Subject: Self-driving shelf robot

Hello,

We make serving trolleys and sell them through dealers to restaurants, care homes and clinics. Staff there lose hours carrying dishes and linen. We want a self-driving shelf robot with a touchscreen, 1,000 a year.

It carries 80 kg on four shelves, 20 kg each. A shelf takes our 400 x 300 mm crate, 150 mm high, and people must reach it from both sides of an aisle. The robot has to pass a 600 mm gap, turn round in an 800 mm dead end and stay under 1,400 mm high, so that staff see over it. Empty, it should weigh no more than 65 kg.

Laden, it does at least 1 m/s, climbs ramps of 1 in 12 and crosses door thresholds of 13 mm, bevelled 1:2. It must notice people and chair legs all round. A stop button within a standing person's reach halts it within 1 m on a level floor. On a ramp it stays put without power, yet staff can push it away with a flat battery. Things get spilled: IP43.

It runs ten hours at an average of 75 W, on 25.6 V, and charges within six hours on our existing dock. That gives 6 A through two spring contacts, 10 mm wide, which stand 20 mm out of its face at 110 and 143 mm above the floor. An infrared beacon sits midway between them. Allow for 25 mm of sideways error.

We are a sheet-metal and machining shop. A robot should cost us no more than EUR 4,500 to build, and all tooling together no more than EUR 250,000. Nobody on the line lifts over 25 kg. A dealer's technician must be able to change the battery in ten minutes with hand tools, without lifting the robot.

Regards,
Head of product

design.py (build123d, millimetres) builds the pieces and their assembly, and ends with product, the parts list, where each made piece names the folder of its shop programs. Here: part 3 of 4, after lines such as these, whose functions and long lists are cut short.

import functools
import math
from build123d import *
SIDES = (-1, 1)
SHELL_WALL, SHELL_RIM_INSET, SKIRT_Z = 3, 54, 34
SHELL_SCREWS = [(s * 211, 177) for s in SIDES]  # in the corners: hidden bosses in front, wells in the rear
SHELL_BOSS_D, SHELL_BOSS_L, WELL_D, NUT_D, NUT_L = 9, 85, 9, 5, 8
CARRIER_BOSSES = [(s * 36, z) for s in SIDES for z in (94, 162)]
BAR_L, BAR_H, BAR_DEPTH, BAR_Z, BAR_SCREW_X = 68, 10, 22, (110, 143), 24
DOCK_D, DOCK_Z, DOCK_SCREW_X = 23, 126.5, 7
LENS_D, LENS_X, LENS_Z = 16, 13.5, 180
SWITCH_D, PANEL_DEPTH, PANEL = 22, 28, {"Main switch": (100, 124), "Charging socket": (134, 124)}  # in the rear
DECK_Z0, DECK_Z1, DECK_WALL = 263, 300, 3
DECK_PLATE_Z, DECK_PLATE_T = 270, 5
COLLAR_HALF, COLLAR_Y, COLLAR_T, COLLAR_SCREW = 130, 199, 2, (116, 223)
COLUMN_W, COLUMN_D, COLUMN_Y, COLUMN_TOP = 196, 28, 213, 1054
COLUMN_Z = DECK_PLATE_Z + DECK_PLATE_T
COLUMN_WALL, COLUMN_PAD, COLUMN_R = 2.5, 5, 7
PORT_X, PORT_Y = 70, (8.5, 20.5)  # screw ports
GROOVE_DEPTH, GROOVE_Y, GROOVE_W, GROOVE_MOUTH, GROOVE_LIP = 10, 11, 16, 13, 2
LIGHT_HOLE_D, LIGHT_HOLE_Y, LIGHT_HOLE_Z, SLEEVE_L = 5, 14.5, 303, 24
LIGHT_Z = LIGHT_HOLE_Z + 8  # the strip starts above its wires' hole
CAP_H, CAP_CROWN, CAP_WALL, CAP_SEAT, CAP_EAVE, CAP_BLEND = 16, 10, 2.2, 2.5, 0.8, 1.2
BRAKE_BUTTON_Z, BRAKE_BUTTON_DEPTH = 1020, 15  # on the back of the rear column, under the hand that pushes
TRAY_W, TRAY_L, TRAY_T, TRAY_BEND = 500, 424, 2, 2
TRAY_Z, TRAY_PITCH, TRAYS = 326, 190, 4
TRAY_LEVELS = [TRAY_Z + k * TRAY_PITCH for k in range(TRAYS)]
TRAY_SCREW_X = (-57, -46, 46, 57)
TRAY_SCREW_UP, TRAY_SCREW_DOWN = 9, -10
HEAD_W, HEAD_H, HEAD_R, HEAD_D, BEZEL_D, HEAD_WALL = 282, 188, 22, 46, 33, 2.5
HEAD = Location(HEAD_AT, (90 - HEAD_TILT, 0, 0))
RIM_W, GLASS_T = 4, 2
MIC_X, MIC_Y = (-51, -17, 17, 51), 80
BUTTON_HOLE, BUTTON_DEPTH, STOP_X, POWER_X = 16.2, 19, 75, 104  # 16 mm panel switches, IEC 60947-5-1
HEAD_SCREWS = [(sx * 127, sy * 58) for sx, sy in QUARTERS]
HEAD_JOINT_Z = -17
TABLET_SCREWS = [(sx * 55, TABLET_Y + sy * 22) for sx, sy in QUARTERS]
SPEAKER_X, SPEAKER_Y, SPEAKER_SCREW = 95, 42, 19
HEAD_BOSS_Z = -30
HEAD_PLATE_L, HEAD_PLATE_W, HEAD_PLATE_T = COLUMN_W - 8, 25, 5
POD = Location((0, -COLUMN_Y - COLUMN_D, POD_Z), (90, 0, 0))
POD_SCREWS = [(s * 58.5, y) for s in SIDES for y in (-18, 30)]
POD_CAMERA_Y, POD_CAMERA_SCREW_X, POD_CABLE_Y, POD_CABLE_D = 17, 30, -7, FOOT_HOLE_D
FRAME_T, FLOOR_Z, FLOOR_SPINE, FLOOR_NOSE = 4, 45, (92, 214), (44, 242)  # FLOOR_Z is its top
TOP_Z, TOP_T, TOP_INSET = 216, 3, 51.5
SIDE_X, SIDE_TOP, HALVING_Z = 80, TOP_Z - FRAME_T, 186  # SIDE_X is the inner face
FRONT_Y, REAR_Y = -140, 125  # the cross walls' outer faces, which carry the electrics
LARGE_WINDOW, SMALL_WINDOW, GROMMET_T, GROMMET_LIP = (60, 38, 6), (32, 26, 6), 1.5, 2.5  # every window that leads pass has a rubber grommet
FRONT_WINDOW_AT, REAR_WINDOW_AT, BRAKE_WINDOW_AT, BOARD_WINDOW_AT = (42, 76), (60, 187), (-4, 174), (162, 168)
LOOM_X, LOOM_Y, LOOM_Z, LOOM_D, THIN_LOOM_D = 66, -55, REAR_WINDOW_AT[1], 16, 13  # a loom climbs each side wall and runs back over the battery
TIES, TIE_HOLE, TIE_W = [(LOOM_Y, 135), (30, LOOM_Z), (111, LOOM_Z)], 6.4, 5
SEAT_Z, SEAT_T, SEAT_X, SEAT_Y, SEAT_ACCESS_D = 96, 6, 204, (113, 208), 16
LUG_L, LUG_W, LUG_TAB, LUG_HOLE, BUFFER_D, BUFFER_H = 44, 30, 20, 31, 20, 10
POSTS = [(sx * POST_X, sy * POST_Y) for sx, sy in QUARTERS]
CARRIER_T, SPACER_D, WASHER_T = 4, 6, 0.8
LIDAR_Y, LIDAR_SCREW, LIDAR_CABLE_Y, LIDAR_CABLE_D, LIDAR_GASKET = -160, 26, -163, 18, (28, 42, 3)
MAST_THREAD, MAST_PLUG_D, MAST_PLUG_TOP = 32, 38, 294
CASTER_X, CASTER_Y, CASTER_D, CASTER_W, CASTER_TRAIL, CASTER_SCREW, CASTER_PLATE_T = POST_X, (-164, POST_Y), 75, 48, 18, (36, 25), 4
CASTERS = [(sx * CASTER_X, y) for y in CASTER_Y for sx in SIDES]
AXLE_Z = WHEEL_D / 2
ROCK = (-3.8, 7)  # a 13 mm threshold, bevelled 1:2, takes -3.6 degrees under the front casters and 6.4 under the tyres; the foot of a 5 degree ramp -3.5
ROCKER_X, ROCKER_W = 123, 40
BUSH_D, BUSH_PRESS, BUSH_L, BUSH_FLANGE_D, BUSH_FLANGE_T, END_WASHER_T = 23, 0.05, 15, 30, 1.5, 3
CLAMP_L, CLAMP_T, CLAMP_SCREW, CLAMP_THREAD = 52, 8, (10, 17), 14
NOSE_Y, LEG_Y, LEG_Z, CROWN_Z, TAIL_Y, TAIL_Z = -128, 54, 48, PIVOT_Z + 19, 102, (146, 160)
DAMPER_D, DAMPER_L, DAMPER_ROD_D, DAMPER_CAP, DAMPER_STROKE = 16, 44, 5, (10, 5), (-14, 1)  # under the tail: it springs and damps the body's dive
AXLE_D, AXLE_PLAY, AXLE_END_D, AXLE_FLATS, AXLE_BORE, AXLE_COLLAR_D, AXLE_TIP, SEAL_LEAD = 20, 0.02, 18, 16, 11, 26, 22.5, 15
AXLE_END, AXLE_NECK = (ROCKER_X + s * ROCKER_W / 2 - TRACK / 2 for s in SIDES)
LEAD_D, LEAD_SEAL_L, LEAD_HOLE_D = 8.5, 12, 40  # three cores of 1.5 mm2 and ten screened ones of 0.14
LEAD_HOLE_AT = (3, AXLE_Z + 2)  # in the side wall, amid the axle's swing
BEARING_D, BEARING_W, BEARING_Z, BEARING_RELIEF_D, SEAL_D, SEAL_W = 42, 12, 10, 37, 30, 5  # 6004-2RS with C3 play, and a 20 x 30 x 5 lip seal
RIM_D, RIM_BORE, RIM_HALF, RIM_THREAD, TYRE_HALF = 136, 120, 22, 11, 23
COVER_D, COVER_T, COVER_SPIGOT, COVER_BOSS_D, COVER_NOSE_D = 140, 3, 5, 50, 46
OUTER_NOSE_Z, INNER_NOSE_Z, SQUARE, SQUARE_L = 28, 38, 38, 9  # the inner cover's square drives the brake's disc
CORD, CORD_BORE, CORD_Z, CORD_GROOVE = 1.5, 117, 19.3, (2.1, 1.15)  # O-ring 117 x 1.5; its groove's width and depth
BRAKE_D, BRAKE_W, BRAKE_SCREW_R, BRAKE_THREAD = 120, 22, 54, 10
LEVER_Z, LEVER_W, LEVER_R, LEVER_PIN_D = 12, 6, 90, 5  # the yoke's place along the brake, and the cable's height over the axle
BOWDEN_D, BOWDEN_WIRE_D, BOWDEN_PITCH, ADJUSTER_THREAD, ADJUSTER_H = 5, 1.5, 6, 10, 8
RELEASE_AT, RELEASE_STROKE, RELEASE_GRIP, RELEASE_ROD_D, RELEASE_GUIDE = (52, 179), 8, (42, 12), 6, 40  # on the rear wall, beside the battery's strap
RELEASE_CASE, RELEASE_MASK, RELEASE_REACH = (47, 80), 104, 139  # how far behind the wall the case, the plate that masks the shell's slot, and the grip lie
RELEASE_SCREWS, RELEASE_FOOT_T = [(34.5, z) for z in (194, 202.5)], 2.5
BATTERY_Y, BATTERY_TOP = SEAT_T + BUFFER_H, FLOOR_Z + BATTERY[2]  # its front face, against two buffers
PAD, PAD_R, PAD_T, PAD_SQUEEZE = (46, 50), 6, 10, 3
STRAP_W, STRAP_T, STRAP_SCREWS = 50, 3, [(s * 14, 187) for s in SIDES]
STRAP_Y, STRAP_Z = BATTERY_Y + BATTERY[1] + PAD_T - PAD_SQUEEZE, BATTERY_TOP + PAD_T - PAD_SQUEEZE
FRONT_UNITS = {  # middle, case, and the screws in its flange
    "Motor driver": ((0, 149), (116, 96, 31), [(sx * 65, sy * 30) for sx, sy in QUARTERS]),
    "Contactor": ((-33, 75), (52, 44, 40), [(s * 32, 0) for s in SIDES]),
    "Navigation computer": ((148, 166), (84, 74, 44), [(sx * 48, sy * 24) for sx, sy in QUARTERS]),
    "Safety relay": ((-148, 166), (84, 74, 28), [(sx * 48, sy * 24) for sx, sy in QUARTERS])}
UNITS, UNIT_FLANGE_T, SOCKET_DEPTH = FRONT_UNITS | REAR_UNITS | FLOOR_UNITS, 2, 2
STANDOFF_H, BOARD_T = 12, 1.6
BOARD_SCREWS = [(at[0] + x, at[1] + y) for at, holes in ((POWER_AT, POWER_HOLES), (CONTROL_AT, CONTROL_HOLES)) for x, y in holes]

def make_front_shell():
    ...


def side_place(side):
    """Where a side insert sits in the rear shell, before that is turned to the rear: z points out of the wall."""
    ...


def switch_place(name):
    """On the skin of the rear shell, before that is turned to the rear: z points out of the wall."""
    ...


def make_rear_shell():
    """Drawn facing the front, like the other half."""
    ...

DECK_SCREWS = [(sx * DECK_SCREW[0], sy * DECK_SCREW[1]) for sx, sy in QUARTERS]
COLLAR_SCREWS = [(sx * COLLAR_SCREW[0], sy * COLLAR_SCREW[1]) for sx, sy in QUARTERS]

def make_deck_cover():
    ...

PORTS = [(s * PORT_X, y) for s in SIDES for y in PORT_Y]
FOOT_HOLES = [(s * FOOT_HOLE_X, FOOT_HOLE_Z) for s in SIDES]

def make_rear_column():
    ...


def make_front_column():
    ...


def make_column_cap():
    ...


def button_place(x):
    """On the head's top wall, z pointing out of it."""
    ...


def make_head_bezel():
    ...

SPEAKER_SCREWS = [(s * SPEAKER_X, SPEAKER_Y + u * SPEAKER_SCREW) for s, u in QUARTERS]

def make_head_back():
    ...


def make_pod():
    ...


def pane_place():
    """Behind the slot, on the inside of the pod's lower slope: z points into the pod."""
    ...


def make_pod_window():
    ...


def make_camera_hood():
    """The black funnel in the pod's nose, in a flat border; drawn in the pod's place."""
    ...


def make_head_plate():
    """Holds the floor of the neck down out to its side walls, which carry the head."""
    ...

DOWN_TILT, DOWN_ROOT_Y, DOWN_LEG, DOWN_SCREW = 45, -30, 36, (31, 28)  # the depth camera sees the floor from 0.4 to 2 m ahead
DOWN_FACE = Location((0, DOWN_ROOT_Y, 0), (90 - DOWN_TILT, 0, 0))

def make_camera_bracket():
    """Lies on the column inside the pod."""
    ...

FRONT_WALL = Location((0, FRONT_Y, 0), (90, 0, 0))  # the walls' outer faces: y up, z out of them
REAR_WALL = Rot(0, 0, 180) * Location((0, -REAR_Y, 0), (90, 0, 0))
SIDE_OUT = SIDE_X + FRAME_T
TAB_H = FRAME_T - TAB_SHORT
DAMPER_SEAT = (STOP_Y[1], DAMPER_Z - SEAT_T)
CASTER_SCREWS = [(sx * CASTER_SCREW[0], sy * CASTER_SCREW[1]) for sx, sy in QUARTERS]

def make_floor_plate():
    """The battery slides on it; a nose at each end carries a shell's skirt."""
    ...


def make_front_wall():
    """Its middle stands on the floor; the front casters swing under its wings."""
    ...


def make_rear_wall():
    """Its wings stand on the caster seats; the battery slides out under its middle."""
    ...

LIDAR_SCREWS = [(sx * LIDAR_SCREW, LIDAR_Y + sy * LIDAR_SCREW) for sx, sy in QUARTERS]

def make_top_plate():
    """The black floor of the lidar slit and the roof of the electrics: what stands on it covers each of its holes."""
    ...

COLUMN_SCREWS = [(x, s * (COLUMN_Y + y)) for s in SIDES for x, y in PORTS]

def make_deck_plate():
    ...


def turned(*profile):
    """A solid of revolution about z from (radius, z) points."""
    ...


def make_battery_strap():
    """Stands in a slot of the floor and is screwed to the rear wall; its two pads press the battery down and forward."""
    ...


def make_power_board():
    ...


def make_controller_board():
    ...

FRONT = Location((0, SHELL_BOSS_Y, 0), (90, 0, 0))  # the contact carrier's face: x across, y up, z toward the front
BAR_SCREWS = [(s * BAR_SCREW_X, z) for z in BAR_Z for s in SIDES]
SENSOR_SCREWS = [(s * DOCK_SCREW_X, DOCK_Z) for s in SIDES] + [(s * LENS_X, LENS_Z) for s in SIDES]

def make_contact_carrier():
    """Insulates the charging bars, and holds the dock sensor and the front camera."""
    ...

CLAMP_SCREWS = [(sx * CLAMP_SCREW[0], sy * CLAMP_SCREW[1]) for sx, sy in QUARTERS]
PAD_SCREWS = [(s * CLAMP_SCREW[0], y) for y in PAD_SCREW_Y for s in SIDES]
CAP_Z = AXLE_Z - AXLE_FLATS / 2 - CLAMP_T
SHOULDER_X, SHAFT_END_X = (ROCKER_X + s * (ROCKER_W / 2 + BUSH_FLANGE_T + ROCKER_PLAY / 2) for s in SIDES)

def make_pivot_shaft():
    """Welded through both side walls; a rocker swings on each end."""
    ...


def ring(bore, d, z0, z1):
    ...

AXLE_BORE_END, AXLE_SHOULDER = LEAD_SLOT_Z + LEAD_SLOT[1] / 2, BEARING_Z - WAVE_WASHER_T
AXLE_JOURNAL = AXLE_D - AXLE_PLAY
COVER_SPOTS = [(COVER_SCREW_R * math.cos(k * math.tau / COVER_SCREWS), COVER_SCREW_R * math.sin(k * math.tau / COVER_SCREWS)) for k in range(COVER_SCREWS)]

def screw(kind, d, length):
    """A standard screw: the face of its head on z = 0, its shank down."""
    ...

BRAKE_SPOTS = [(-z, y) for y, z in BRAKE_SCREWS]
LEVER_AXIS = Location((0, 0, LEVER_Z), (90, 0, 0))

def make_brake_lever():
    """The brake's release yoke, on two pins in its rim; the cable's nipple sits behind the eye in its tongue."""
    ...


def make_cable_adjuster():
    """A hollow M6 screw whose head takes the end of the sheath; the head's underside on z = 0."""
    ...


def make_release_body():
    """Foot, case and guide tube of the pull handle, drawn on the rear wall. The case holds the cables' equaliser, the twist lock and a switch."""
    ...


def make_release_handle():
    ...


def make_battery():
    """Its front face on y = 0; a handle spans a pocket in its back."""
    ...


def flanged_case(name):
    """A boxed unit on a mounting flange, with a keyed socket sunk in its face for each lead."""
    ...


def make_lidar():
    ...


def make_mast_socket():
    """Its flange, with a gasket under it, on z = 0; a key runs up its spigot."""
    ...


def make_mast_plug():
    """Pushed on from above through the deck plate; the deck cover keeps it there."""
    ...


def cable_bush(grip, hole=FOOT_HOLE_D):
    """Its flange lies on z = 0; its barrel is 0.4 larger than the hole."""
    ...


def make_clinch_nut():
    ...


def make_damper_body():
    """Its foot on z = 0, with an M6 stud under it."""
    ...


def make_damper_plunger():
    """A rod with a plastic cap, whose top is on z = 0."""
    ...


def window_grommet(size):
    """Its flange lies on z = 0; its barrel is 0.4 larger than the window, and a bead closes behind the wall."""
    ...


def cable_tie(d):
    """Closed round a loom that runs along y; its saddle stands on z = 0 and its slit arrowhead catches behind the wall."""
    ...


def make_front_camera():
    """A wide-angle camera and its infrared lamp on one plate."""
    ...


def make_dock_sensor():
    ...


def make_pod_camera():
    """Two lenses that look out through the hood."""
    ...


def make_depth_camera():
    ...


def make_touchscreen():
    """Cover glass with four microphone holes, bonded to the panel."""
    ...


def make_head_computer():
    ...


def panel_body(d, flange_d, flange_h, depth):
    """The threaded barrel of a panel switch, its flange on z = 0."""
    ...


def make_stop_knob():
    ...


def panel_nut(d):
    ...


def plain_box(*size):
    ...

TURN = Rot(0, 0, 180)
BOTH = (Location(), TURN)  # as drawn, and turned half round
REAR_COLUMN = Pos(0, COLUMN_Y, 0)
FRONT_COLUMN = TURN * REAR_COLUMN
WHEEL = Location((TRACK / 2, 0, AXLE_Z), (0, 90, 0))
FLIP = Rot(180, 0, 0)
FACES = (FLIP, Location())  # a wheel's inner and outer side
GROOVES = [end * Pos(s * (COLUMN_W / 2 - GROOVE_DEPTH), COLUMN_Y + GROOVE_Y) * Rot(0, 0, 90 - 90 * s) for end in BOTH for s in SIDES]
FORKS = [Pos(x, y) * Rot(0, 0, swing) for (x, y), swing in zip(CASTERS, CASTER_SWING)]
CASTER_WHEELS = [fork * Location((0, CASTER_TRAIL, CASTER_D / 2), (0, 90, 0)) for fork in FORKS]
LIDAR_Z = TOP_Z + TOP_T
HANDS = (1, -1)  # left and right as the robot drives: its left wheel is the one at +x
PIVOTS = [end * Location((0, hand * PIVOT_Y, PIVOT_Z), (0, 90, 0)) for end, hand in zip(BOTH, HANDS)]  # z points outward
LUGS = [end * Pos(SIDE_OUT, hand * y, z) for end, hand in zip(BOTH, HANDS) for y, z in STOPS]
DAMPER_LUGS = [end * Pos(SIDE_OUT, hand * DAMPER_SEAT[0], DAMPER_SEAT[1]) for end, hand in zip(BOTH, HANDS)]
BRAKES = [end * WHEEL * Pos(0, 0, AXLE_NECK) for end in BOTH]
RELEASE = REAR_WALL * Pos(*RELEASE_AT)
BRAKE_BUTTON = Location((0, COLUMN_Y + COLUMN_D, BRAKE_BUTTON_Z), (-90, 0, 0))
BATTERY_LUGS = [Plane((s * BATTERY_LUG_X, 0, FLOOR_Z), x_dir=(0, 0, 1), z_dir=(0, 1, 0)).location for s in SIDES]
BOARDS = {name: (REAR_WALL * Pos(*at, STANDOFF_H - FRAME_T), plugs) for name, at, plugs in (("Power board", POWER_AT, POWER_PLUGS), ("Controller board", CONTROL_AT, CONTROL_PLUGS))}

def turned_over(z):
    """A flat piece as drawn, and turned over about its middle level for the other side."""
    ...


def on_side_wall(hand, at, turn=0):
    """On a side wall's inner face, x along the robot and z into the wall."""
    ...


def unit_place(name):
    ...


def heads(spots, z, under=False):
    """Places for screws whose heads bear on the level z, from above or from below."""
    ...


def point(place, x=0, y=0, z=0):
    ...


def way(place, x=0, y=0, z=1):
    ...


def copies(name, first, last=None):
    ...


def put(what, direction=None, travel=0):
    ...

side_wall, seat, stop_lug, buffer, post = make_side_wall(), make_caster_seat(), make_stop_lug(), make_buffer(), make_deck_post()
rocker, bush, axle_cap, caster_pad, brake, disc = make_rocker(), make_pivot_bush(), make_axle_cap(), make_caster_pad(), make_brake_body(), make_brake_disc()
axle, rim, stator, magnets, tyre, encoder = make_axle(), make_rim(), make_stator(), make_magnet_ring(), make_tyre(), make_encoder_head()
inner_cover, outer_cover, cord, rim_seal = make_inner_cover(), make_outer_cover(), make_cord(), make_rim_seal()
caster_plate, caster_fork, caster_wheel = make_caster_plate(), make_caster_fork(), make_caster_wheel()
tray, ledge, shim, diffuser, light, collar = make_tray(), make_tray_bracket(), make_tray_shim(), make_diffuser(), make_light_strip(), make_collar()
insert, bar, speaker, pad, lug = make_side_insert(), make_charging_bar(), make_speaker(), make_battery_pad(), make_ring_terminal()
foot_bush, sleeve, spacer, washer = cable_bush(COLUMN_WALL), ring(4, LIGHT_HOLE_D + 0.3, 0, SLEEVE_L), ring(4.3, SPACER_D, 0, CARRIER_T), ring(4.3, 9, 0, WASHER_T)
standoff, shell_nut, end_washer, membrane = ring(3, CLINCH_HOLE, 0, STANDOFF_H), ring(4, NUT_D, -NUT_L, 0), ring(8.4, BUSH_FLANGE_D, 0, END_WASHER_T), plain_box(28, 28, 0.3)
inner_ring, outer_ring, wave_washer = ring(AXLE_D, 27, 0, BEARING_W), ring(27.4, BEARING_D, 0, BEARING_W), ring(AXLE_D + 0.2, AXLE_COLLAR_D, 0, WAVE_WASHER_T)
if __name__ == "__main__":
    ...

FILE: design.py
    seal, seal_cap, lead_seal = ring(AXLE_JOURNAL, SEAL_D, 0, SEAL_W), turned((0, 4), (12, 4), (12, 0), (SEAL_D / 2, 0), (SEAL_D / 2, SEAL_W), (0, SEAL_W)), ring(LEAD_D, AXLE_BORE + 0.6, 0, LEAD_SEAL_L)
    code_ring, nut_16, nut_22 = ring(COVER_BOSS_D + 0.06, 68, 12, RIM_HALF - COVER_SPIGOT), panel_nut(16), panel_nut(SWITCH_D)
    m3_8, m3_10, m4_8, m4_12, m4_30 = [screw("button", *size) for size in ((3, 8), (3, 10), (4, 8), (4, 12), (4, 30))]
    m5_30, m6_10, m6_20, m8_20 = [screw("button", *size) for size in ((5, 30), (6, 10), (6, 20), (8, 20))]
    m5_20, tapping, clinch_nut = screw("cap", 5, 20), screw("tapping", 3.5, 13), make_clinch_nut()
    lead_bush, large_grommet, small_grommet, tie, thin_tie = cable_bush(FRAME_T, LEAD_HOLE_D), window_grommet(LARGE_WINDOW), window_grommet(SMALL_WINDOW), cable_tie(LOOM_D), cable_tie(THIN_LOOM_D)
    damper, plunger, lever, adjuster = make_damper_body(), make_damper_plunger(), make_brake_lever(), make_cable_adjuster()
    ties = [on_side_wall(hand, at, 90 * (at[1] == LOOM_Z)) * FLIP for hand in HANDS for at in TIES]
    to_rear = Rot(-90, 0, 0)
    to_front = Rot(90, 0, 0)

    assembly = Compound(children=[
        Location() * make_floor_plate(),  # Floor plate-1
        *[Pos(x, 0, 0) * side_wall for x in (SIDE_X, -SIDE_OUT)],  # Side wall
        Location() * make_front_wall(),  # Front wall-1
        Location() * make_rear_wall(),  # Rear wall-1
        *[at * seat for at in turned_over(SEAT_Z + SEAT_T / 2)],  # Caster seat
        *[at * stop_lug for at in LUGS + BATTERY_LUGS + DAMPER_LUGS],  # Stop lug
        *[at * buffer for at in [lug_at * Pos(LUG_HOLE, 0) * FLIP for lug_at in LUGS] + [lug_at * Pos(LUG_HOLE, 0, SEAT_T) for lug_at in BATTERY_LUGS]],  # Buffer
        *[at * Pos(LUG_HOLE, 0, SEAT_T) * damper for at in DAMPER_LUGS],  # Damper body
        *[Pos(hand * (SIDE_OUT + LUG_HOLE), DAMPER_SEAT[0], TAIL_Z[0]) * plunger for hand in HANDS],  # Damper plunger
        *[Pos(hand * SIDE_OUT, *LEAD_HOLE_AT) * Rot(0, -90 * hand, 0) * lead_bush for hand in HANDS],  # Lead bush
        *[at * large_grommet for at in [on_side_wall(hand, BOARD_WINDOW_AT, 90) for hand in HANDS] + [FRONT_WALL * Pos(*FRONT_WINDOW_AT) * FLIP]],  # Large grommet
        *[at * small_grommet for at in [on_side_wall(hand, BRAKE_WINDOW_AT) for hand in HANDS] + [REAR_WALL * Pos(s * REAR_WINDOW_AT[0], REAR_WINDOW_AT[1]) * FLIP for s in SIDES]],  # Small grommet
        *[at * tie for at in ties[:4]],  # Cable tie
        *[at * thin_tie for at in ties[4:]],  # Short cable tie
        PIVOTS[0] * make_pivot_shaft(),  # Pivot shaft-1
        *[Pos(x, y, LIDAR_Z) * post for x, y in POSTS],  # Deck post
        *[at * m8_20 for at in heads(POSTS, SIDE_TOP, True) + heads(POSTS, COLUMN_Z)],  # Post screw, thread lock
        *[Pos(x, y, SEAT_Z) * caster_plate for x, y in CASTERS],  # Caster plate
        *[at * caster_fork for at in FORKS],  # Caster fork
        *[at * caster_wheel for at in CASTER_WHEELS],  # Caster wheel
        *[Pos(x, y) * at * m6_10 for x, y in CASTERS for at in heads(CASTER_SCREWS, SEAT_Z - CASTER_PLATE_T, True)],  # Caster screw, thread lock

        *[Pos(hand * ROCKER_X, 0, 0) * rocker for hand in HANDS],  # Rocker
        *[pivot * Pos(0, 0, ROCKER_X) * face * Pos(0, 0, ROCKER_W / 2) * bush for pivot in PIVOTS for face in FACES],  # Pivot bush

        *[pivot * Pos(0, 0, SHAFT_END_X) * end_washer for pivot in PIVOTS],  # Pivot washer
        *[pivot * Pos(0, 0, SHAFT_END_X + END_WASHER_T) * m8_20 for pivot in PIVOTS],  # Pivot screw, thread lock
        *[at * caster_pad for at in turned_over(SEAT_Z + CLAMP_T / 2)],  # Caster pad
        *[Pos(hand * ROCKER_X, 0, 0) * at * m6_20 for hand in HANDS for at in heads(PAD_SCREWS, SEAT_Z, True)],  # Pad screw, thread lock
        *[Pos(hand * ROCKER_X, 0, CAP_Z) * axle_cap for hand in HANDS],  # Axle cap
        *[Pos(hand * ROCKER_X, 0, 0) * at * m6_20 for hand in HANDS for at in heads(CLAMP_SCREWS, CAP_Z, True)],  # Axle cap screw, thread lock
        *[at * brake for at in BRAKES],  # Brake body
        *[at * disc for at in BRAKES],  # Brake disc
        *[at * lever for at in BRAKES],  # Brake lever
        *[at * Pos(-LEVER_R, 0, -ROCKER_W) * FLIP * adjuster for at in BRAKES],  # Cable adjuster
        *[end * WHEEL * at * m5_30 for end in BOTH for at in heads(BRAKE_SPOTS, AXLE_NECK + BRAKE_W)],  # Brake screw, thread lock
        *[end * WHEEL * axle for end in BOTH],  # Axle
        *[end * WHEEL * Pos(0, 0, AXLE_END) * lead_seal for end in BOTH],  # Lead seal
        *[end * WHEEL * stator for end in BOTH],  # Motor stator
        *[end * WHEEL * encoder for end in BOTH],  # Encoder head
        *[end * WHEEL * FLIP * code_ring for end in BOTH],  # Encoder ring
        *[end * WHEEL * Pos(0, 0, AXLE_SHOULDER) * wave_washer for end in BOTH],  # Wave washer
        *[end * WHEEL * face * Pos(0, 0, BEARING_Z) * inner_ring for end in BOTH for face in FACES],  # Bearing inner ring
        *[end * WHEEL * face * Pos(0, 0, BEARING_Z) * outer_ring for end in BOTH for face in FACES],  # Bearing outer ring
        *[end * WHEEL * magnets for end in BOTH],  # Motor rotor
        *[end * WHEEL * rim for end in BOTH],  # Rim
        *[end * WHEEL * tyre for end in BOTH],  # Tyre
        *[end * WHEEL * FLIP * inner_cover for end in BOTH],  # Inner cover
        *[end * WHEEL * outer_cover for end in BOTH],  # Outer cover
        *[end * WHEEL * face * Pos(0, 0, CORD_Z) * cord for end in BOTH for face in FACES],  # Cover O-ring
        *[end * WHEEL * face * at * m4_12 for end in BOTH for face in FACES for at in heads(COVER_SPOTS, RIM_HALF + COVER_T)],  # Hub screw, thread lock
        *[end * WHEEL * FLIP * Pos(0, 0, INNER_NOSE_Z - SEAL_W) * seal for end in BOTH],  # Shaft seal
        *[end * WHEEL * Pos(0, 0, OUTER_NOSE_Z - SEAL_W) * seal_cap for end in BOTH],  # Sealing cap

        Pos(0, BATTERY_Y, FLOOR_Z) * make_battery(),  # Battery-1
        Location() * make_battery_strap(),  # Battery strap-1
        *[at * pad for at in (Pos(0, STRAP_Y - PAD[1] + PAD_T, STRAP_Z) * FLIP, Pos(0, STRAP_Y, FLOOR_Z + PAD[1] - 2 * PAD_T) * to_front)],  # Battery pad
        *[REAR_WALL * at * m4_8 for at in heads(STRAP_SCREWS, STRAP_T)],  # Strap screw, thread lock
        *[REAR_WALL * at * standoff for at in heads(BOARD_SCREWS, -FRAME_T)],  # Standoff
        BOARDS["Power board"][0] * make_power_board(),  # Power board-1
        BOARDS["Controller board"][0] * make_controller_board(),  # Controller board-1
        *[REAR_WALL * at * m3_8 for at in heads(BOARD_SCREWS, STANDOFF_H - FRAME_T + BOARD_T)],  # Board screw
        unit_place("Motor driver") * flanged_case("Motor driver"),  # Motor driver-1
        unit_place("Contactor") * flanged_case("Contactor"),  # Contactor-1
        unit_place("Navigation computer") * flanged_case("Navigation computer"),  # Navigation computer-1
        unit_place("Safety relay") * flanged_case("Safety relay"),  # Safety relay-1
        unit_place("Converter") * flanged_case("Converter"),  # Converter-1
        unit_place("Shell plug") * flanged_case("Shell plug"),  # Shell plug-1
        unit_place("Brake chopper") * flanged_case("Brake chopper"),  # Brake chopper-1
        REAR_WALL * make_release_body(),  # Release body-1
        RELEASE * make_release_handle(),  # Release handle-1
        *[unit_place(name) * at * m4_8 for name in UNITS for at in heads(UNITS[name][2], UNIT_FLANGE_T)],  # Unit screw
        *[REAR_WALL * at * m4_8 for at in heads(RELEASE_SCREWS, RELEASE_FOOT_T)],  # Release screw, thread lock
        Pos(0, 0, TOP_Z) * make_top_plate(),  # Top plate-1
        *[end * Pos(0, 0, LIDAR_Z) * rim_seal for end in BOTH],  # Rim seal
        Pos(0, 0, LIDAR_Z) * make_mast_socket(),  # Mast socket-1
        Pos(0, 0, TOP_Z) * panel_nut(MAST_THREAD),  # Mast socket nut-1
        Pos(0, 0, LIDAR_Z) * make_mast_plug(),  # Mast plug-1
        Pos(0, LIDAR_Y, LIDAR_Z) * ring(*LIDAR_GASKET[:2], 0, LIDAR_GASKET[2]),  # Lidar gasket-1
        Pos(0, LIDAR_Y, LIDAR_Z) * make_lidar(),  # Lidar-1
        *[at * m3_8 for at in heads(LIDAR_SCREWS, LIDAR_Z + CARRIER_T)],  # Lidar screw

        Location() * make_front_shell(),  # Front shell-1
        TURN * make_rear_shell(),  # Rear shell-1
        *[TURN * side_place(s) * insert for s in SIDES],  # Side insert
        *[Pos(x, FRONT_Y, z) * to_rear * shell_nut for x, z in SHELL_SCREWS],  # Shell nut
        *[Pos(x, FRONT_Y + FRAME_T, z) * to_rear * m4_12 for x, z in SHELL_SCREWS],  # Front shell screw
        *[Pos(x, REAR_Y + SHELL_WALL, z) * to_rear * m4_8 for x, z in SHELL_SCREWS],  # Rear shell screw
        FRONT * make_contact_carrier(),  # Contact carrier-1
        *[FRONT * at * tapping for at in heads(CARRIER_BOSSES, -CARRIER_T, True)],  # Carrier screw
        *[FRONT * Pos(0, z) * bar for z in BAR_Z],  # Charging bar
        *[FRONT * at * spacer for at in heads(BAR_SCREWS, 0, True)],  # Terminal spacer
        *[FRONT * at * lug for at in heads(BAR_SCREWS[::2], -CARRIER_T, True)],  # Ring terminal
        *[FRONT * at * washer for at in heads(BAR_SCREWS[1::2], -CARRIER_T, True)],  # Terminal washer
        *[FRONT * at * m4_12 for at in heads(BAR_SCREWS, -CARRIER_T - WASHER_T, True)],  # Terminal screw
        FRONT * Pos(0, DOCK_Z) * make_dock_sensor(),  # Dock sensor-1
        FRONT * Pos(0, LENS_Z) * make_front_camera(),  # Front camera-1
        *[FRONT * at * m3_8 for at in heads(SENSOR_SCREWS, -CARRIER_T, True)],  # Sensor screw
        TURN * switch_place("Main switch") * panel_body(SWITCH_D, 26, 2.5, PANEL_DEPTH),  # Main switch-1
        TURN * switch_place("Charging socket") * panel_body(SWITCH_D, 27, 4, PANEL_DEPTH),  # Charging socket-1
        *[TURN * switch_place(name) * Pos(0, 0, -SHELL_WALL - 0.05) * nut_22 for name in PANEL],  # Panel nut

        Pos(0, 0, DECK_PLATE_Z) * make_deck_plate(),  # Deck plate-1
        Location() * make_deck_cover(),  # Deck cover-1
        *[at * m4_8 for at in heads(DECK_SCREWS, COLUMN_Z + DECK_WALL)],  # Deck screw
        *[end * Pos(0, 0, DECK_Z1 - COLLAR_T) * collar for end in BOTH],  # Collar
        *[at * m4_30 for at in heads(COLLAR_SCREWS, DECK_Z1)],  # Collar screw
        FRONT_COLUMN * make_front_column(),  # Front column-1
        REAR_COLUMN * make_rear_column(),  # Rear column-1
        *[end * Pos(x, COLUMN_Y + COLUMN_WALL, z) * to_front * foot_bush for end in BOTH for x, z in FOOT_HOLES],  # Cable bush
        POD * Pos(0, POD_CABLE_Y, -COLUMN_WALL) * cable_bush(COLUMN_WALL + TRAY_T),  # Pod bush-1
        *[end * Pos(s * (COLUMN_W / 2 - GROOVE_DEPTH), COLUMN_Y + LIGHT_HOLE_Y, LIGHT_HOLE_Z) * Rot(0, -90 * s, 0) * sleeve for end in BOTH for s in SIDES],  # Wire sleeve
        *[at * m5_20 for at in heads(COLUMN_SCREWS, DECK_PLATE_Z, True)],  # Column screw, thread lock
        *[at * Pos(0, 0, LIGHT_Z) * light for at in GROOVES],  # Light strip
        *[at * Pos(0, 0, COLUMN_Z) * diffuser for at in GROOVES],  # Diffuser
        REAR_COLUMN * Pos(0, 0, COLUMN_TOP) * make_column_cap(),  # Column cap-1
        *[REAR_COLUMN * Pos(s * PORT_X, PORT_Y[1], COLUMN_TOP + CAP_SEAT) * m5_20 for s in SIDES],  # Cap screw
        *[Pos(0, 0, z) * tray for z in TRAY_LEVELS],  # Tray
        *[end * Pos(0, COLUMN_Y, z) * ledge for z in TRAY_LEVELS for end in BOTH],  # Tray bracket
        *[end * Pos(0, COLUMN_Y, z) * to_front * shim for z in TRAY_LEVELS for end in BOTH],  # Tray shim
        *[end * Pos(x, y - TRAY_T, z + up) * to_front * m4_8 for y, up in ((COLUMN_Y, TRAY_SCREW_DOWN), (TRAY_L / 2, TRAY_SCREW_UP)) for z in TRAY_LEVELS for end in BOTH for x in TRAY_SCREW_X],  # Tray screw, thread lock

        POD * make_pod(),  # Pod-1
        POD * make_camera_hood(),  # Camera hood-1
        POD * pane_place() * make_pod_window(),  # Pod window-1
        POD * make_camera_bracket(),  # Camera bracket-1
        POD * Pos(0, POD_CAMERA_Y, TRAY_T) * make_pod_camera(),  # Pod camera-1
        POD * DOWN_FACE * Pos(0, DOWN_SCREW[1]) * make_depth_camera(),  # Depth camera-1
        *[POD * DOWN_FACE * at * clinch_nut for at in heads([(s * DOWN_SCREW[0], DOWN_SCREW[1]) for s in SIDES], -TRAY_T, True)],  # Bracket nut
        *[POD * at * m3_10 for at in [Pos(s * POD_CAMERA_SCREW_X, POD_CAMERA_Y, TRAY_T + 2.5) for s in SIDES] + [DOWN_FACE * Pos(s * DOWN_SCREW[0], DOWN_SCREW[1], 5) for s in SIDES]],  # Camera screw
        *[POD * at * tapping for at in heads(POD_SCREWS, -COLUMN_WALL, True)],  # Pod screw

        HEAD * make_head_back(),  # Head back-1
        FRONT_COLUMN * Pos(0, 0, COLUMN_TOP + HEAD_WALL) * make_head_plate(),  # Head plate-1
        *[FRONT_COLUMN * at * m5_20 for at in heads(PORTS, COLUMN_TOP + HEAD_WALL + HEAD_PLATE_T)],  # Neck screw
        HEAD * Pos(0, 0, HEAD_BOSS_Z) * make_head_computer(),  # Head computer-1
        *[HEAD * Pos(s * SPEAKER_X, SPEAKER_Y, HEAD_BOSS_Z) * speaker for s in SIDES],  # Speaker
        *[HEAD * Pos(s * SPEAKER_X, SPEAKER_Y, HEAD_WALL - HEAD_D) * membrane for s in SIDES],  # Speaker membrane
        *[HEAD * at * tapping for at in heads(TABLET_SCREWS, HEAD_BOSS_Z + BOARD_T) + heads(SPEAKER_SCREWS, HEAD_BOSS_Z + 2) + heads(HEAD_SCREWS, HEAD_JOINT_Z - HEAD_WALL, True)],  # Head screw
        HEAD * make_head_bezel(),  # Head bezel-1
        HEAD * make_touchscreen(),  # Touchscreen-1
        HEAD * Pos(0, MIC_Y, -GLASS_T - 0.3 - HEAD_WALL) * FLIP * plain_box(116, 10, 2.5),  # Microphone array-1
        HEAD * button_place(STOP_X) * panel_body(16, 20, 5, 24),  # Stop button body-1
        HEAD * button_place(STOP_X) * make_stop_knob(),  # Stop button knob-1
        HEAD * button_place(POWER_X) * panel_body(16, 18, 1.2, 22),  # Power button-1
        BRAKE_BUTTON * panel_body(16, 18, 1.2, BRAKE_BUTTON_DEPTH),  # Brake button-1
        *[at * nut_16 for at in [HEAD * button_place(x) * Pos(0, 0, -HEAD_WALL) for x in (STOP_X, POWER_X)] + [BRAKE_BUTTON * Pos(0, 0, -COLUMN_WALL)]],  # Button nut
    ])

    # ------------------------------------------------------------ order of assembly
    ABOVE, BELOW, AHEAD, BEHIND = (0, 0, 1), (0, 0, -1), (0, -1, 0), (0, 1, 0)
    FACE, BACK, TOP = way(HEAD), way(HEAD, z=-1), way(HEAD * button_place(0))
    NAMES, CASTER_OF = ("left", "right"), (2, 1)

    def bogie(k):
        """Built on the bench and slid on to the pivot shaft; one screw holds it. The bearings are pressed into the covers and slide on the axle, which guides the magnets over the stator."""
        out, inward = way(BOTH[k] * WHEEL), way(BOTH[k] * WHEEL, z=-1)
        one, a, b, caster = k + 1, 2 * k + 1, 2 * k + 2, CASTER_OF[k]
        return [
            {"group": f"inner cover {one}", "steps": [put(f"Inner cover-{one}"), put([f"Bearing inner ring-{a}", f"Bearing outer ring-{a}"], out, 15), put(f"Encoder ring-{one}", out, 15),
                                                      put(f"Cover O-ring-{a}", out, 15), put(f"Shaft seal-{one}", inward, 10)]},
            {"group": f"outer cover {one}", "steps": [put(f"Outer cover-{one}"), put([f"Bearing inner ring-{b}", f"Bearing outer ring-{b}"], inward, 15), put(f"Cover O-ring-{b}", inward, 15), put(f"Sealing cap-{one}", out, 10)]},
            {"group": f"bell {one}", "steps": [put(f"Rim-{one}"), put(f"Motor rotor-{one}", out, 45), put(f"Tyre-{one}", out, 50), put(f"@inner cover {one}", inward, 20),
                                               put(copies("Hub screw, thread lock", 12 * k + 1, 12 * k + 6), inward, 15)]},
            {"group": f"motor {one}", "steps": [put(f"Axle-{one}"), put(f"Motor stator-{one}", out, 45), put(f"Encoder head-{one}", inward, 20), put(f"Lead seal-{one}", inward, 15), put(f"@bell {one}", inward, 120),
                                                put(f"Wave washer-{one}", out, 20), put(f"@outer cover {one}", out, 25), put(copies("Hub screw, thread lock", 12 * k + 7, 12 * k + 12), out, 15)]},
            {"group": f"bogie {one}", "steps": [
                put(f"Rocker-{one}"), put(f"Pivot bush-{a}", inward, 20), put(f"Pivot bush-{b}", out, 20),
                put([f"Brake {part}-{one}" for part in ("body", "disc", "lever")], out, 10), put(copies("Brake screw, thread lock", 3 * k + 1, 3 * k + 3), out, 35), put(f"Cable adjuster-{one}", inward, 15),
                put(f"@motor {one}", out, 70), put(f"Axle cap-{one}", BELOW, 50), put(copies("Axle cap screw, thread lock", 4 * k + 1, 4 * k + 4), BELOW, 25),
                put(f"Caster pad-{one}", BELOW, 50), put(copies("Pad screw, thread lock", 4 * k + 1, 4 * k + 4), BELOW, 25), put([f"Caster {part}-{caster}" for part in ("plate", "fork", "wheel")], BELOW, 60),
                put(copies("Caster screw, thread lock", 4 * caster - 2, 4 * caster), BELOW, 90),
                {"put": copies("Caster screw, thread lock", 4 * caster - 3), "path": [[0, 0, -11], [0, -130, 0]]}]},
            put(f"@bogie {one}", out, 130), put(f"Pivot washer-{one}", out, 90), put(f"Pivot screw, thread lock-{one}", out, 90)]

    order = [
        *[{"group": f"side {k}", "steps": [put(f"Side wall-{k}"), put([f"Caster seat-{k}", *copies("Stop lug", 2 * k - 1, 2 * k), f"Stop lug-{6 + k}"], (hand, 0, 0), 10)]} for k, hand in enumerate(HANDS, 1)],
        {"group": "rear wall", "steps": [put("Rear wall-1"), put(copies("Standoff", 1, 8), AHEAD, 15)]},
        put("Floor plate-1"), put("@side 1", ABOVE, 10), put("@side 2", ABOVE, 10), put("Pivot shaft-1", (1, 0, 0), 300), put(copies("Stop lug", 5, 6), ABOVE, 180), put("Front wall-1", ABOVE, 180), put("@rear wall", ABOVE, 130),
        put(copies("Buffer", 1, 4), BELOW, 10), put(copies("Buffer", 5, 6), BEHIND, 240),
        *[step for k, hand in enumerate(HANDS, 1) for step in (put([f"Damper body-{k}", f"Damper plunger-{k}"], ABOVE, 10), put(f"Lead bush-{k}", (hand, 0, 0), 10), put([f"Large grommet-{k}", f"Small grommet-{k}"], (-hand, 0, 0), 10))],
        {"put": ["Brake chopper-1"], "path": [[0, 0, 10], [0, 66, 0], [0, 0, 170]]}, put(copies("Unit screw", 19, 20), ABOVE, 180),
        put("Large grommet-3", AHEAD, 10), put(copies("Small grommet", 3, 4), BEHIND, 10), put(copies("Cable tie", 1, 3), (-1, 0, 0), 12), put(["Cable tie-4", *copies("Short cable tie", 1, 2)], (1, 0, 0), 12),
        {"group": "roof", "steps": [put("Top plate-1"), put(["Mast socket-1", "Lidar gasket-1", *copies("Rim seal", 1, 2)], ABOVE, 20), put("Mast socket nut-1", BELOW, 15), put("Lidar-1", ABOVE, 20), put(copies("Lidar screw", 1, 4), ABOVE, 12)]},
        put("@roof", ABOVE, 20), put(copies("Deck post", 1, 4), ABOVE, 20), put(copies("Post screw, thread lock", 1, 4), BELOW, 25),
        *bogie(0), *bogie(1),
        *[put([f"Caster plate-{k}", f"Caster fork-{k}", f"Caster wheel-{k}"], BELOW, 60) for k in (3, 4)], put(copies("Caster screw, thread lock", 9, 16), BELOW, 90),
        put([f"{name}-1" for name in FRONT_UNITS], AHEAD, 110), put(copies("Unit screw", 1, 14), AHEAD, 12), put("Shell plug-1", ABOVE, 25), put(copies("Unit screw", 17, 18), ABOVE, 12),
        put(["Converter-1", "Power board-1", "Controller board-1"], BEHIND, 120), put(copies("Unit screw", 15, 16) + copies("Board screw", 1, 8), BEHIND, 12),
        put(["Release body-1", "Release handle-1"], BEHIND, 120), put(copies("Release screw, thread lock", 1, 2), BEHIND, 120),
        *[{"group": f"{name} column", "steps": [put(f"{name.title()} column-1"), {"put": copies("Cable bush", first, first + 1), "path": [[0, y, 0], [0, 0, -30]]}]} for name, first, y in (("rear", 1, 6), ("front", 3, -6))],
        {"group": "uprights", "steps": [put("Deck plate-1"), put("@front column", ABOVE, 20), put("@rear column", ABOVE, 20), put(copies("Column screw, thread lock", 1, 8), BELOW, 25),
                                        *[put(f"{name}-{k}", way(groove, x=1, z=0), 40) for name in ("Wire sleeve", "Light strip") for k, groove in enumerate(GROOVES, 1)], put(copies("Diffuser", 1, 4), ABOVE, 785)]},
        put("@uprights", ABOVE, 30), put(copies("Post screw, thread lock", 5, 8), ABOVE, 25), put("Mast plug-1", ABOVE, 60),
        put("Deck cover-1", ABOVE, 800), put(copies("Deck screw", 1, 4), ABOVE, 35), put(copies("Collar", 1, 2), ABOVE, 765), put(copies("Collar screw", 1, 4), ABOVE, 35),
        put(copies("Tray bracket", 1, 8), (1, 0, 0), 170),
        *[put(copies("Tray screw, thread lock", 4 * n + 1, 4 * n + 4), BEHIND if n % 2 else AHEAD, 12) for n in range(8)],
        *[step for k in range(TRAYS) for step in (put(f"Tray-{k + 1}", (1, 0, 0), 360), put(copies("Tray shim", 2 * k + 1, 2 * k + 2), ABOVE, 20),
                                                   put(copies("Tray screw, thread lock", 33 + 8 * k, 36 + 8 * k), AHEAD, 12), put(copies("Tray screw, thread lock", 37 + 8 * k, 40 + 8 * k), BEHIND, 12))],
        put("Brake button-1", BEHIND, 20), {"put": ["Button nut-3"], "path": [[0, -14, 0], [0, 0, 50]]}, put("Column cap-1", ABOVE, 15), put(copies("Cap screw", 1, 2), ABOVE, 45),
        {"group": "depth camera", "steps": [put("Camera bracket-1"), put(copies("Bracket nut", 1, 2), way(POD * DOWN_FACE, z=-1), 5), put("Depth camera-1", way(POD * DOWN_FACE), 10), put(copies("Camera screw", 3, 4), way(POD * DOWN_FACE), 18)]},
        put("@depth camera", AHEAD, 20), put("Pod camera-1", AHEAD, 40), put(copies("Camera screw", 1, 2), AHEAD, 45), {"put": ["Pod bush-1"], "path": [[0, 8, 0], [0, 0, 70]]},
        {"group": "pod", "steps": [put("Pod-1"), put("Pod window-1", BEHIND, 45), put("Camera hood-1", AHEAD, 20)]}, put("@pod", AHEAD, 50), put(copies("Pod screw", 1, 4), BEHIND, 45),
        put("Head back-1", ABOVE, 20), {"put": ["Head plate-1"], "path": [[0, 0, 20], [0, -60, 0]]}, put(copies("Neck screw", 1, 4), ABOVE, 25),
        put(copies("Speaker membrane", 1, 2), FACE, 30), put(["Head computer-1", *copies("Speaker", 1, 2)], FACE, 25), put(copies("Head screw", 1, 8), FACE, 16),
        {"group": "screen", "steps": [put("Head bezel-1"), put("Touchscreen-1", FACE, 15), put("Microphone array-1", BACK, 35), put(["Stop button body-1", "Stop button knob-1"], TOP, 30), put("Power button-1", TOP, 30),
                                      {"put": copies("Button nut", 1, 2), "path": [[-25 * v for v in TOP], [30 * v for v in BACK]]}]},
        put("@screen", FACE, 30), put(copies("Head screw", 9, 12), BACK, 45),
        {"group": "contacts", "steps": [put("Contact carrier-1"), put([*copies("Charging bar", 1, 2), "Front camera-1"], AHEAD, 10), put("Dock sensor-1", AHEAD, 25), put(copies("Terminal spacer", 1, 4), BEHIND, 8),
                                        put(copies("Ring terminal", 1, 2) + copies("Terminal washer", 1, 2), BEHIND, 8), put(copies("Terminal screw", 1, 4) + copies("Sensor screw", 1, 4), BEHIND, 15)]},
        {"group": "front", "steps": [put("Front shell-1"), put(copies("Shell nut", 1, 2), BEHIND, 160), put("@contacts", BEHIND, 230), put(copies("Carrier screw", 1, 4), BEHIND, 16)]},
        {"group": "rear", "steps": [put("Rear shell-1"), *[put(f"Side insert-{k + 1}", way(TURN * side_place(s), z=-1), 20) for k, s in enumerate(SIDES)],
                                    *[step for k, name in enumerate(PANEL, 1) for step in (put(f"{name}-1", way(TURN * switch_place(name)), 40), put(f"Panel nut-{k}", way(TURN * switch_place(name), z=-1), 40))]]},
        {"group": "strap", "steps": [put("Battery strap-1"), put(copies("Battery pad", 1, 2), AHEAD, 90)]},
        put("Battery-1", BEHIND, 240), {"put": ["@strap"], "turn": {"at": [0, STRAP_Y + STRAP_T / 2, FLOOR_Z - TAB_H / 2], "axis": [-1, 0, 0], "angle": 6}, "path": [[0, 0.5, 4.5], [0, 130, 0]]},
        put(copies("Strap screw, thread lock", 1, 2), BEHIND, 12),
        put("@front", AHEAD, 260), put(copies("Front shell screw", 1, 2), BEHIND, 15), put("@rear", BEHIND, 260), put(copies("Rear shell screw", 1, 2), BEHIND, 90)]

    # ------------------------------------------------------------ bodies, joints and joins
    bodies, stops, drives, couples, followers = {"frame": ["Floor plate-1"], "release handle": ["Release handle-1"]}, [], [], [], []
    joints = [{"name": "brake release", "type": "slide", "on": "frame", "moves": "release handle", "at": point(RELEASE, z=RELEASE_MASK), "axis": [0, 1, 0], "range": [0, RELEASE_STROKE],
               "holds_by": ["Release handle-1", "Release body-1"]}]
    LEVER_RATIO = math.degrees(1 / LEVER_R)
    joins = [[a, b, "weld"] for a, b in (  # MIG fillets on tabbed plates
        ("Floor plate-1", "Front wall-1"), *[("Floor plate-1", name) for name in copies("Stop lug", 5, 6)], *[("Rear wall-1", name) for name in copies("Caster seat", 1, 2)],
        *[(f"Side wall-{k}", name) for k in (1, 2) for name in ("Floor plate-1", "Front wall-1", "Rear wall-1", "Pivot shaft-1", f"Caster seat-{k}", *copies("Stop lug", 2 * k - 1, 2 * k), f"Stop lug-{6 + k}")])]
    for k, (side, end, pivot) in enumerate(zip(NAMES, BOTH, PIVOTS)):
        one, a, b, caster = k + 1, 2 * k + 1, 2 * k + 2, CASTER_OF[k]
        bodies[f"{side} rocker"] = [
            *[f"{name}-{one}" for name in ("Rocker", "Caster pad", "Axle cap", "Axle", "Lead seal", "Wave washer", "Motor stator", "Encoder head", "Brake body", "Cable adjuster")], *copies("Pivot bush", a, b), *copies("Bearing inner ring", a, b),
            *copies("Axle cap screw, thread lock", 4 * k + 1, 4 * k + 4), *copies("Pad screw, thread lock", 4 * k + 1, 4 * k + 4), *copies("Brake screw, thread lock", 3 * k + 1, 3 * k + 3),
            f"Caster plate-{caster}", *copies("Caster screw, thread lock", 4 * caster - 3, 4 * caster)]
        bodies[f"{side} wheel"] = [*[f"{name}-{one}" for name in ("Rim", "Motor rotor", "Tyre", "Inner cover", "Outer cover", "Encoder ring", "Shaft seal", "Sealing cap", "Brake disc")],
                                   *copies("Cover O-ring", a, b), *copies("Bearing outer ring", a, b), *copies("Hub screw, thread lock", 12 * k + 1, 12 * k + 12)]
        bodies |= {f"{side} brake lever": [f"Brake lever-{one}"], f"{side} damper": [f"Damper plunger-{one}"]}
        joints += [{"name": f"{side} rocker", "type": "hinge", "on": "frame", "moves": f"{side} rocker", "at": point(pivot, z=ROCKER_X), "axis": [1, 0, 0], "range": list(ROCK), "holds_by": "load"},
                   {"name": f"{side} wheel", "type": "hinge", "on": f"{side} rocker", "moves": f"{side} wheel", "at": point(end * WHEEL), "axis": [1, 0, 0]},
                   {"name": f"{side} brake lever", "type": "hinge", "on": f"{side} rocker", "moves": f"{side} brake lever", "at": point(BRAKES[k] * LEVER_AXIS), "axis": way(BRAKES[k] * LEVER_AXIS), "range": [0, RELEASE_STROKE * LEVER_RATIO]},
                   {"name": f"{side} damper", "type": "slide", "on": "frame", "moves": f"{side} damper", "at": point(DAMPER_LUGS[k], LUG_HOLE, 0, SEAT_T + DAMPER_L), "axis": [0, 0, 1], "range": list(DAMPER_STROKE)}]
        couples.append({"follows": f"{side} brake lever", "drive": "brake release", "ratio": LEVER_RATIO, "cable": True})
        followers.append({"joint": f"{side} damper", "between": [f"Damper plunger-{one}", f"Rocker-{one}"], "toward": 1})
        stops += [{"joint": f"{side} rocker", "at": ROCK[0], "between": [f"Caster pad-{one}", f"Buffer-{a}"]}, {"joint": f"{side} rocker", "at": ROCK[1], "between": [f"Rocker-{one}", f"Buffer-{b}"]}]
        drives.append({"joint": f"{side} wheel", "by": [f"Motor stator-{one}", f"Motor rotor-{one}"], "rated": 8, "peak": 20, "speed": round(math.degrees(1200 / AXLE_Z)), "brake": True})
        joins += [[f"Motor stator-{one}", f"Axle-{one}", "press"], [f"Lead seal-{one}", f"Axle-{one}", "press"], [f"Lead bush-{one}", f"Side wall-{one}", "press"], [f"Encoder head-{one}", f"Motor stator-{one}", "glue"],
                  [f"Motor rotor-{one}", f"Rim-{one}", "glue"], [f"Tyre-{one}", f"Rim-{one}", "glue"],
                  [f"Encoder ring-{one}", f"Inner cover-{one}", "glue"], [f"Shaft seal-{one}", f"Inner cover-{one}", "press"], [f"Sealing cap-{one}", f"Outer cover-{one}", "press"]]
        joins += [[f"{size} grommet-{one}", f"Side wall-{one}", "press"] for size in ("Large", "Small")] + [[f"Small grommet-{one + 2}", "Rear wall-1", "press"]]
        for n, cover in ((a, "Inner"), (b, "Outer")):
            joins += [[f"Pivot bush-{n}", f"Rocker-{one}", "press"], [f"Bearing outer ring-{n}", f"{cover} cover-{one}", "press"]]
    for k, (fork, wheel, on) in enumerate(zip(FORKS, CASTER_WHEELS, ("right rocker", "left rocker", "frame", "frame")), 1):
        bodies |= {f"caster fork {k}": [f"Caster fork-{k}"], f"caster wheel {k}": [f"Caster wheel-{k}"]}
        joints += [{"name": f"caster swivel {k}", "type": "hinge", "on": on, "moves": f"caster fork {k}", "at": point(fork, z=SEAT_Z - 9), "axis": [0, 0, 1]},
                   {"name": f"caster wheel {k}", "type": "hinge", "on": f"caster fork {k}", "moves": f"caster wheel {k}", "at": point(wheel), "axis": way(wheel)}]

    joins += [[name, "Rear wall-1", "press"] for name in copies("Standoff", 1, 8)] + [[nut, "Camera bracket-1", "press"] for nut in copies("Bracket nut", 1, 2)] + [[nut, "Front shell-1", "press"] for nut in copies("Shell nut", 1, 2)]
    joins += [["Large grommet-3", "Front wall-1", "press"]] + [[name, f"Side wall-{1 + n // len(TIES)}", "snap"] for n, name in enumerate(copies("Cable tie", 1, 4) + copies("Short cable tie", 1, 2))]
    joins += [[s, "Rear shell-1", "glue"] for s in copies("Side insert", 1, 2)]
    joins += [[f"{name}-{k}", "Rear column-1" if k < 3 else "Front column-1", how] for name, how in (("Light strip", "glue"), ("Cable bush", "press"), ("Wire sleeve", "press")) for k in range(1, 5)]
    joins += [[f"Diffuser-{k}", "Rear column-1" if k < 3 else "Front column-1", "glue"] for k in range(1, 5)]  # a dab of silicone at the foot: the top is free to grow
    joins += [[name, to, "glue"] for kind, to in (("Battery pad", "Battery strap-1"), ("Rim seal", "Top plate-1"), ("Speaker membrane", "Head back-1")) for name in copies(kind, 1, 2)]
    joins += [["Camera hood-1", "Pod-1", "glue"], ["Pod window-1", "Pod-1", "glue"], ["Touchscreen-1", "Head bezel-1", "glue"], ["Microphone array-1", "Head bezel-1", "glue"],
              ["Mast plug-1", "Mast socket-1", "press"], ["Pod bush-1", "Front column-1", "press"]]

    # ------------------------------------------------------------ pieces
    def made(material, finish):
        return {"material": material, "finish": finish}

    def unit(name, finish, grams, material=None, **more):
        return {"bought": name, "finish": finish, "grams": grams, **({"material": material} if material else {}), **more}

    def tapped(d, pitch, spots, z0, z1, male=False):
        return [{"male": male, "d": d, "pitch": pitch, "from": [x, y, z0], "to": [x, y, z1]} for x, y in spots]

    WHITE, WHITE_PAINT, BLACK_PAINT, STEEL = "#e9e9ec plastic", "#e9e9ec paint", "black paint", "mild steel S235"
    CASTER = "twin-wheel swivel caster 75 mm, 80 kg, plate with four 6.6 holes"
    MOTOR = "frameless outer-rotor brushless motor 105 x 26, 24 V 200 W, 8 N m, 27 slots, 30 poles, Hall sensors"
    ENCODER = "magnetic ring encoder, 4096 counts"
    BRAKE = "spring-applied brake 120 x 22, 10 N m, 24 V, lifts with 18 W and stays open on 4 W, with hand release of 40 N"
    DAMPER = "hydraulic damper 16 x 44 with return spring, stroke 15, 5 N/mm and 1 N s/mm, M6 stud"
    PULL = "turn-to-lock T-handle for two Bowden cables, with a switch of 2 NC, 24 V"
    STOP = "emergency stop button 16 mm, twist release, 2 NC, 24 V 5 A"
    pieces = {
        "Floor plate": made(STEEL, BLACK_PAINT), "Side wall": made(STEEL, BLACK_PAINT), "Front wall": made(STEEL, BLACK_PAINT), "Rear wall": made(STEEL, BLACK_PAINT),
        "Caster seat": made(STEEL, BLACK_PAINT), "Stop lug": made(STEEL, BLACK_PAINT), "Pivot shaft": made("stainless steel 304", BLACK_PAINT),
        "Top plate": made("aluminium 5052-H32", BLACK_PAINT), "Deck plate": made(STEEL, BLACK_PAINT), "Deck post": made("free-cutting steel 11SMnPb30", "blackened steel"),
        "Battery strap": made(STEEL, "zinc steel"), "Battery pad": made("foam", "black foam"),
        "Rocker": made("aluminium 6061-T6", "aluminium"), "Caster pad": made("structural steel S355", "zinc steel"), "Axle cap": made("structural steel S355", "zinc steel"), "Axle": made("steel C45", "blackened steel"),
        "Rim": made("aluminium 6061-T6", "aluminium"), "Inner cover": made("aluminium 6061-T6", "aluminium"), "Outer cover": made("aluminium 6061-T6", "aluminium"),
        "Power board": made("FR4", "green"), "Controller board": made("FR4", "green"),
        "Front shell": made("ABS", WHITE), "Rear shell": made("ABS", WHITE), "Side insert": made("ABS", "#a9adb2 plastic"), "Deck cover": made("ABS", WHITE),
        "Contact carrier": made("acetal (POM)", "black plastic"), "Charging bar": made("brass C360", "nickel"), "Collar": made("steel DC01", WHITE_PAINT),
        "Front column": made("aluminium 6063-T6", WHITE_PAINT), "Rear column": made("aluminium 6063-T6", WHITE_PAINT), "Column cap": made("ABS", WHITE),
        "Diffuser": made("PC", "#5a9bff plastic"),
        "Tray": made("aluminium 5052-H32", WHITE_PAINT), "Tray bracket": made("steel DC01", WHITE_PAINT), "Tray shim": made("stainless steel 304", "stainless steel"),
        "Pod": made("ABS", WHITE), "Pod window": made("acrylic", "clear"), "Camera hood": made("ABS", "black plastic"), "Camera bracket": made("steel DC01", "zinc steel"),
        "Head back": made("PC-ABS", WHITE), "Head bezel": made("PC-ABS", WHITE), "Head plate": made(STEEL, "zinc steel")}
    for name, piece in pieces.items():
        piece["folder"] = name.lower().replace(" ", "_")
    pieces |= {
        "Caster plate": unit(CASTER, "zinc steel", 290, "steel"),
        "Caster fork": unit(CASTER, "#8d9096 plastic", 125, "PA6"), "Caster wheel": unit(CASTER, "#62666c plastic", 185, "PA6"),
        "Pivot bush": unit("flanged dry plain bearing 20 x 23 x 16.5, PTFE-lined bronze", "bronze", 16, "phosphor bronze"), "Pivot washer": unit("washer 8.4 x 30 x 3, A2", "stainless steel", 15, "stainless steel 304"),
        "Buffer": unit("rubber buffer 20 x 10 with M6 stud", "black rubber", 8, "rubber NR", threads=tapped(6, 1, [(0, 0)], 0, -SEAT_T, True)),
        "Motor stator": unit(MOTOR, "copper", 1050), "Motor rotor": unit(MOTOR, "blackened steel", 560),
        "Brake body": unit(BRAKE, "zinc steel", 1120), "Brake disc": unit(BRAKE, "dark grey plastic", 60), "Brake lever": unit(BRAKE, "zinc steel", 50),
        "Damper body": unit(DAMPER, "blackened steel", 50, threads=tapped(6, 1, [(0, 0)], 0, -SEAT_T, True)), "Damper plunger": unit(DAMPER, "steel", 6),
        "Release body": unit(PULL, "zinc steel", 150), "Release handle": unit(PULL, "#f0b410 plastic", 22),
        "Cable adjuster": unit("Bowden cable adjuster M6 x 10", "nickel", 4, "brass", threads=tapped(6, 1, [(0, 0)], 0, -ADJUSTER_THREAD, True)),
        "Encoder head": unit(ENCODER, "green plastic", 4), "Encoder ring": unit(ENCODER, "dark grey plastic", 30),
        "Bearing inner ring": {"bought": "BEARING 6004"}, "Bearing outer ring": {"bought": "BEARING 6004"}, "Cover O-ring": {"bought": f"ORING {CORD_BORE}x{CORD}"},
        "Wave washer": unit("wave washer 20.2 x 26 x 0.3, 2 free, 80 N at 1", "steel", 0.5, "spring steel"),
        "Tyre": unit("solid tyre 165 x 46", "black rubber", 330, "rubber"), "Lead seal": unit("cable seal 8.5 x 11.6 x 12", "black rubber", 1, "rubber EPDM"),
        "Shaft seal": unit("radial shaft seal 20 x 30 x 5", "black rubber", 4, "rubber NBR"), "Sealing cap": unit("sealing cap 30 x 5", "black rubber", 5, "rubber NBR"),
        "Battery": unit("LiFePO4 battery pack 25.6 V 30 Ah, 60 A, IP66, with handle, protection board, thermistor and CAN charge gauge", "#1d4fa8 plastic", 6200),
        "Standoff": {"bought": f"STANDOFF M3x{STANDOFF_H}"}, "Shell nut": {"bought": f"INSERT M4x{NUT_L}"}, "Bracket nut": {"bought": "CLINCH M3"}, "Terminal washer": {"bought": "ISO7089 M4"},
        "Terminal spacer": unit("spacer 4.3 x 6 x 4", "brass", 0.5, "brass"), "Ring terminal": unit("crimp ring terminal M4, 1.5 mm2, tinned", "nickel", 1, "copper"),
        "Motor driver": unit("two-channel hub servo motor driver 24 V, 2 x 15 A, set to 22 A peak, CAN, with quick-stop input and 2 A brake output", BLACK_PAINT, 430),
        "Brake chopper": unit("brake chopper with its resistor, 3 ohm, switches at 31 V, 320 W for 3 s", "aluminium", 160),
        "Contactor": unit("DC contactor 24 V coil, 50 A, with mirror contact", "dark grey plastic", 200),
        "Safety relay": unit("two-channel safety relay 24 V with cross-fault detection, feedback loop, and contacts that open at once, after 1 s and after 2 s", "#f0b410 plastic", 150),
        "Navigation computer": unit("fanless navigation computer 12 V 20 W", "aluminium", 400),
        "Converter": unit("DC-DC converter 24 V to 12 V 6 A, fused", "aluminium", 120),
        "Shell plug": unit("keyed connector block, 2 x 10 A and 3 signal poles", "dark grey plastic", 15),
        "Mast socket": unit("keyed panel socket M32, 36 poles, IP67", "black plastic", 45, threads=tapped(MAST_THREAD, 1.5, [(0, 0)], 0, -14, True)),
        "Mast socket nut": unit("panel nut M32 x 1.5", "nickel", 8, "brass", threads=tapped(MAST_THREAD, 1.5, [(0, 0)], 0, -3)),
        "Mast plug": unit("keyed push-on plug, 36 poles, IP67, with potted side outlets", "black plastic", 80),
        "Lidar": unit("360 degree lidar scanner 40 m, USB, 5 V 2.5 W", "black plastic", 170),
        "Lidar gasket": unit("sponge rubber ring 28 x 42 x 3", "black foam", 0.5, "foam"), "Rim seal": unit("sponge rubber strip 5 x 4.5, self-adhesive", "black foam", 2, "foam"),
        "Speaker membrane": unit("acoustic vent membrane 28 x 28, self-adhesive, IP54", "black fabric", 0.1, "fabric"),
        "Cable bush": unit("rubber cable bushing 20 x 2.5", "black rubber", 1, "rubber EPDM"), "Pod bush": unit("rubber cable bushing 20 x 4.5", "black rubber", 1, "rubber EPDM"),
        "Large grommet": unit("oblong rubber grommet 60 x 38 x 4", "black rubber", 4, "rubber EPDM"), "Small grommet": unit("oblong rubber grommet 32 x 26 x 4", "black rubber", 2, "rubber EPDM"),
        "Cable tie": unit("push-mount cable tie 5 x 150 for a 6.4 hole", "black plastic", 2, "PA6"), "Short cable tie": unit("push-mount cable tie 5 x 100 for a 6.4 hole", "black plastic", 1.5, "PA6"),
        "Lead bush": unit("rubber cable bushing 40 x 4", "black rubber", 2, "rubber EPDM"), "Wire sleeve": unit("silicone insulating sleeve 4 x 5.3 x 24", "white rubber", 0.3, "silicone"),
        "Dock sensor": unit("infrared dock sensor 5 V", "#e2dfd6 plastic", 12, threads=tapped(3, 0.5, [(s * DOCK_SCREW_X, 0) for s in SIDES], 0, 6)),
        "Front camera": unit("215 degree USB camera with infrared lamp, 5 V", "black plastic", 20, threads=tapped(3, 0.5, [(s * LENS_X, 0) for s in SIDES], 0, 6)),
        "Main switch": unit("latching main switch 22 mm, 24 V 10 A", "stainless steel", 40, threads=tapped(SWITCH_D, 1, [(0, 0)], 0, -14, True)),
        "Charging socket": unit("charging socket 22 mm with cap, 30 V 10 A", "black plastic", 25, threads=tapped(SWITCH_D, 1, [(0, 0)], 0, -14, True)),
        "Brake button": unit("short push button 16 mm, 24 V 3 A, IP65", "stainless steel", 12, threads=tapped(16, 1, [(0, 0)], 0, -14, True)),
        "Panel nut": unit("panel nut M22 x 1", "nickel", 4, "brass", threads=tapped(SWITCH_D, 1, [(0, 0)], 0, -3)),
        "Light strip": unit("LED strip 10 x 740, blue, 12 V 2 W, self-adhesive", "white plastic", 14),
        "Pod camera": unit("two-lens USB camera module 5 V", "black plastic", 35), "Depth camera": unit("USB depth camera 72 x 50 degrees, 5 V", "black plastic", 25),
        "Head computer": unit("Android board with 4G and WLAN radios, 12 V 8 W", "green plastic", 90), "Speaker": unit("speaker 4 ohm 3 W", "black plastic", 18),
        "Touchscreen": unit("10.1 inch touchscreen 1280 x 720 with cover glass, 4 W", "#050608 plastic", 520),
        "Microphone array": unit("four-microphone array, self-adhesive", "dark grey plastic", 6),
        "Stop button body": unit(STOP, "#f0b410 plastic", 14, threads=tapped(16, 1, [(0, 0)], 0, -14, True)), "Stop button knob": unit(STOP, "#d3141c plastic", 8),
        "Power button": unit("push button 16 mm, 24 V", "stainless steel", 14, threads=tapped(16, 1, [(0, 0)], 0, -14, True)),
        "Button nut": unit("panel nut M16 x 1", "nickel", 3, "brass", threads=tapped(16, 1, [(0, 0)], 0, -3))}
    LOCKED = ("Hub", "Axle cap", "Pad", "Pivot", "Brake", "Post", "Caster", "Column", "Strap", "Release", "Tray")  # they carry the load and shake with the floor
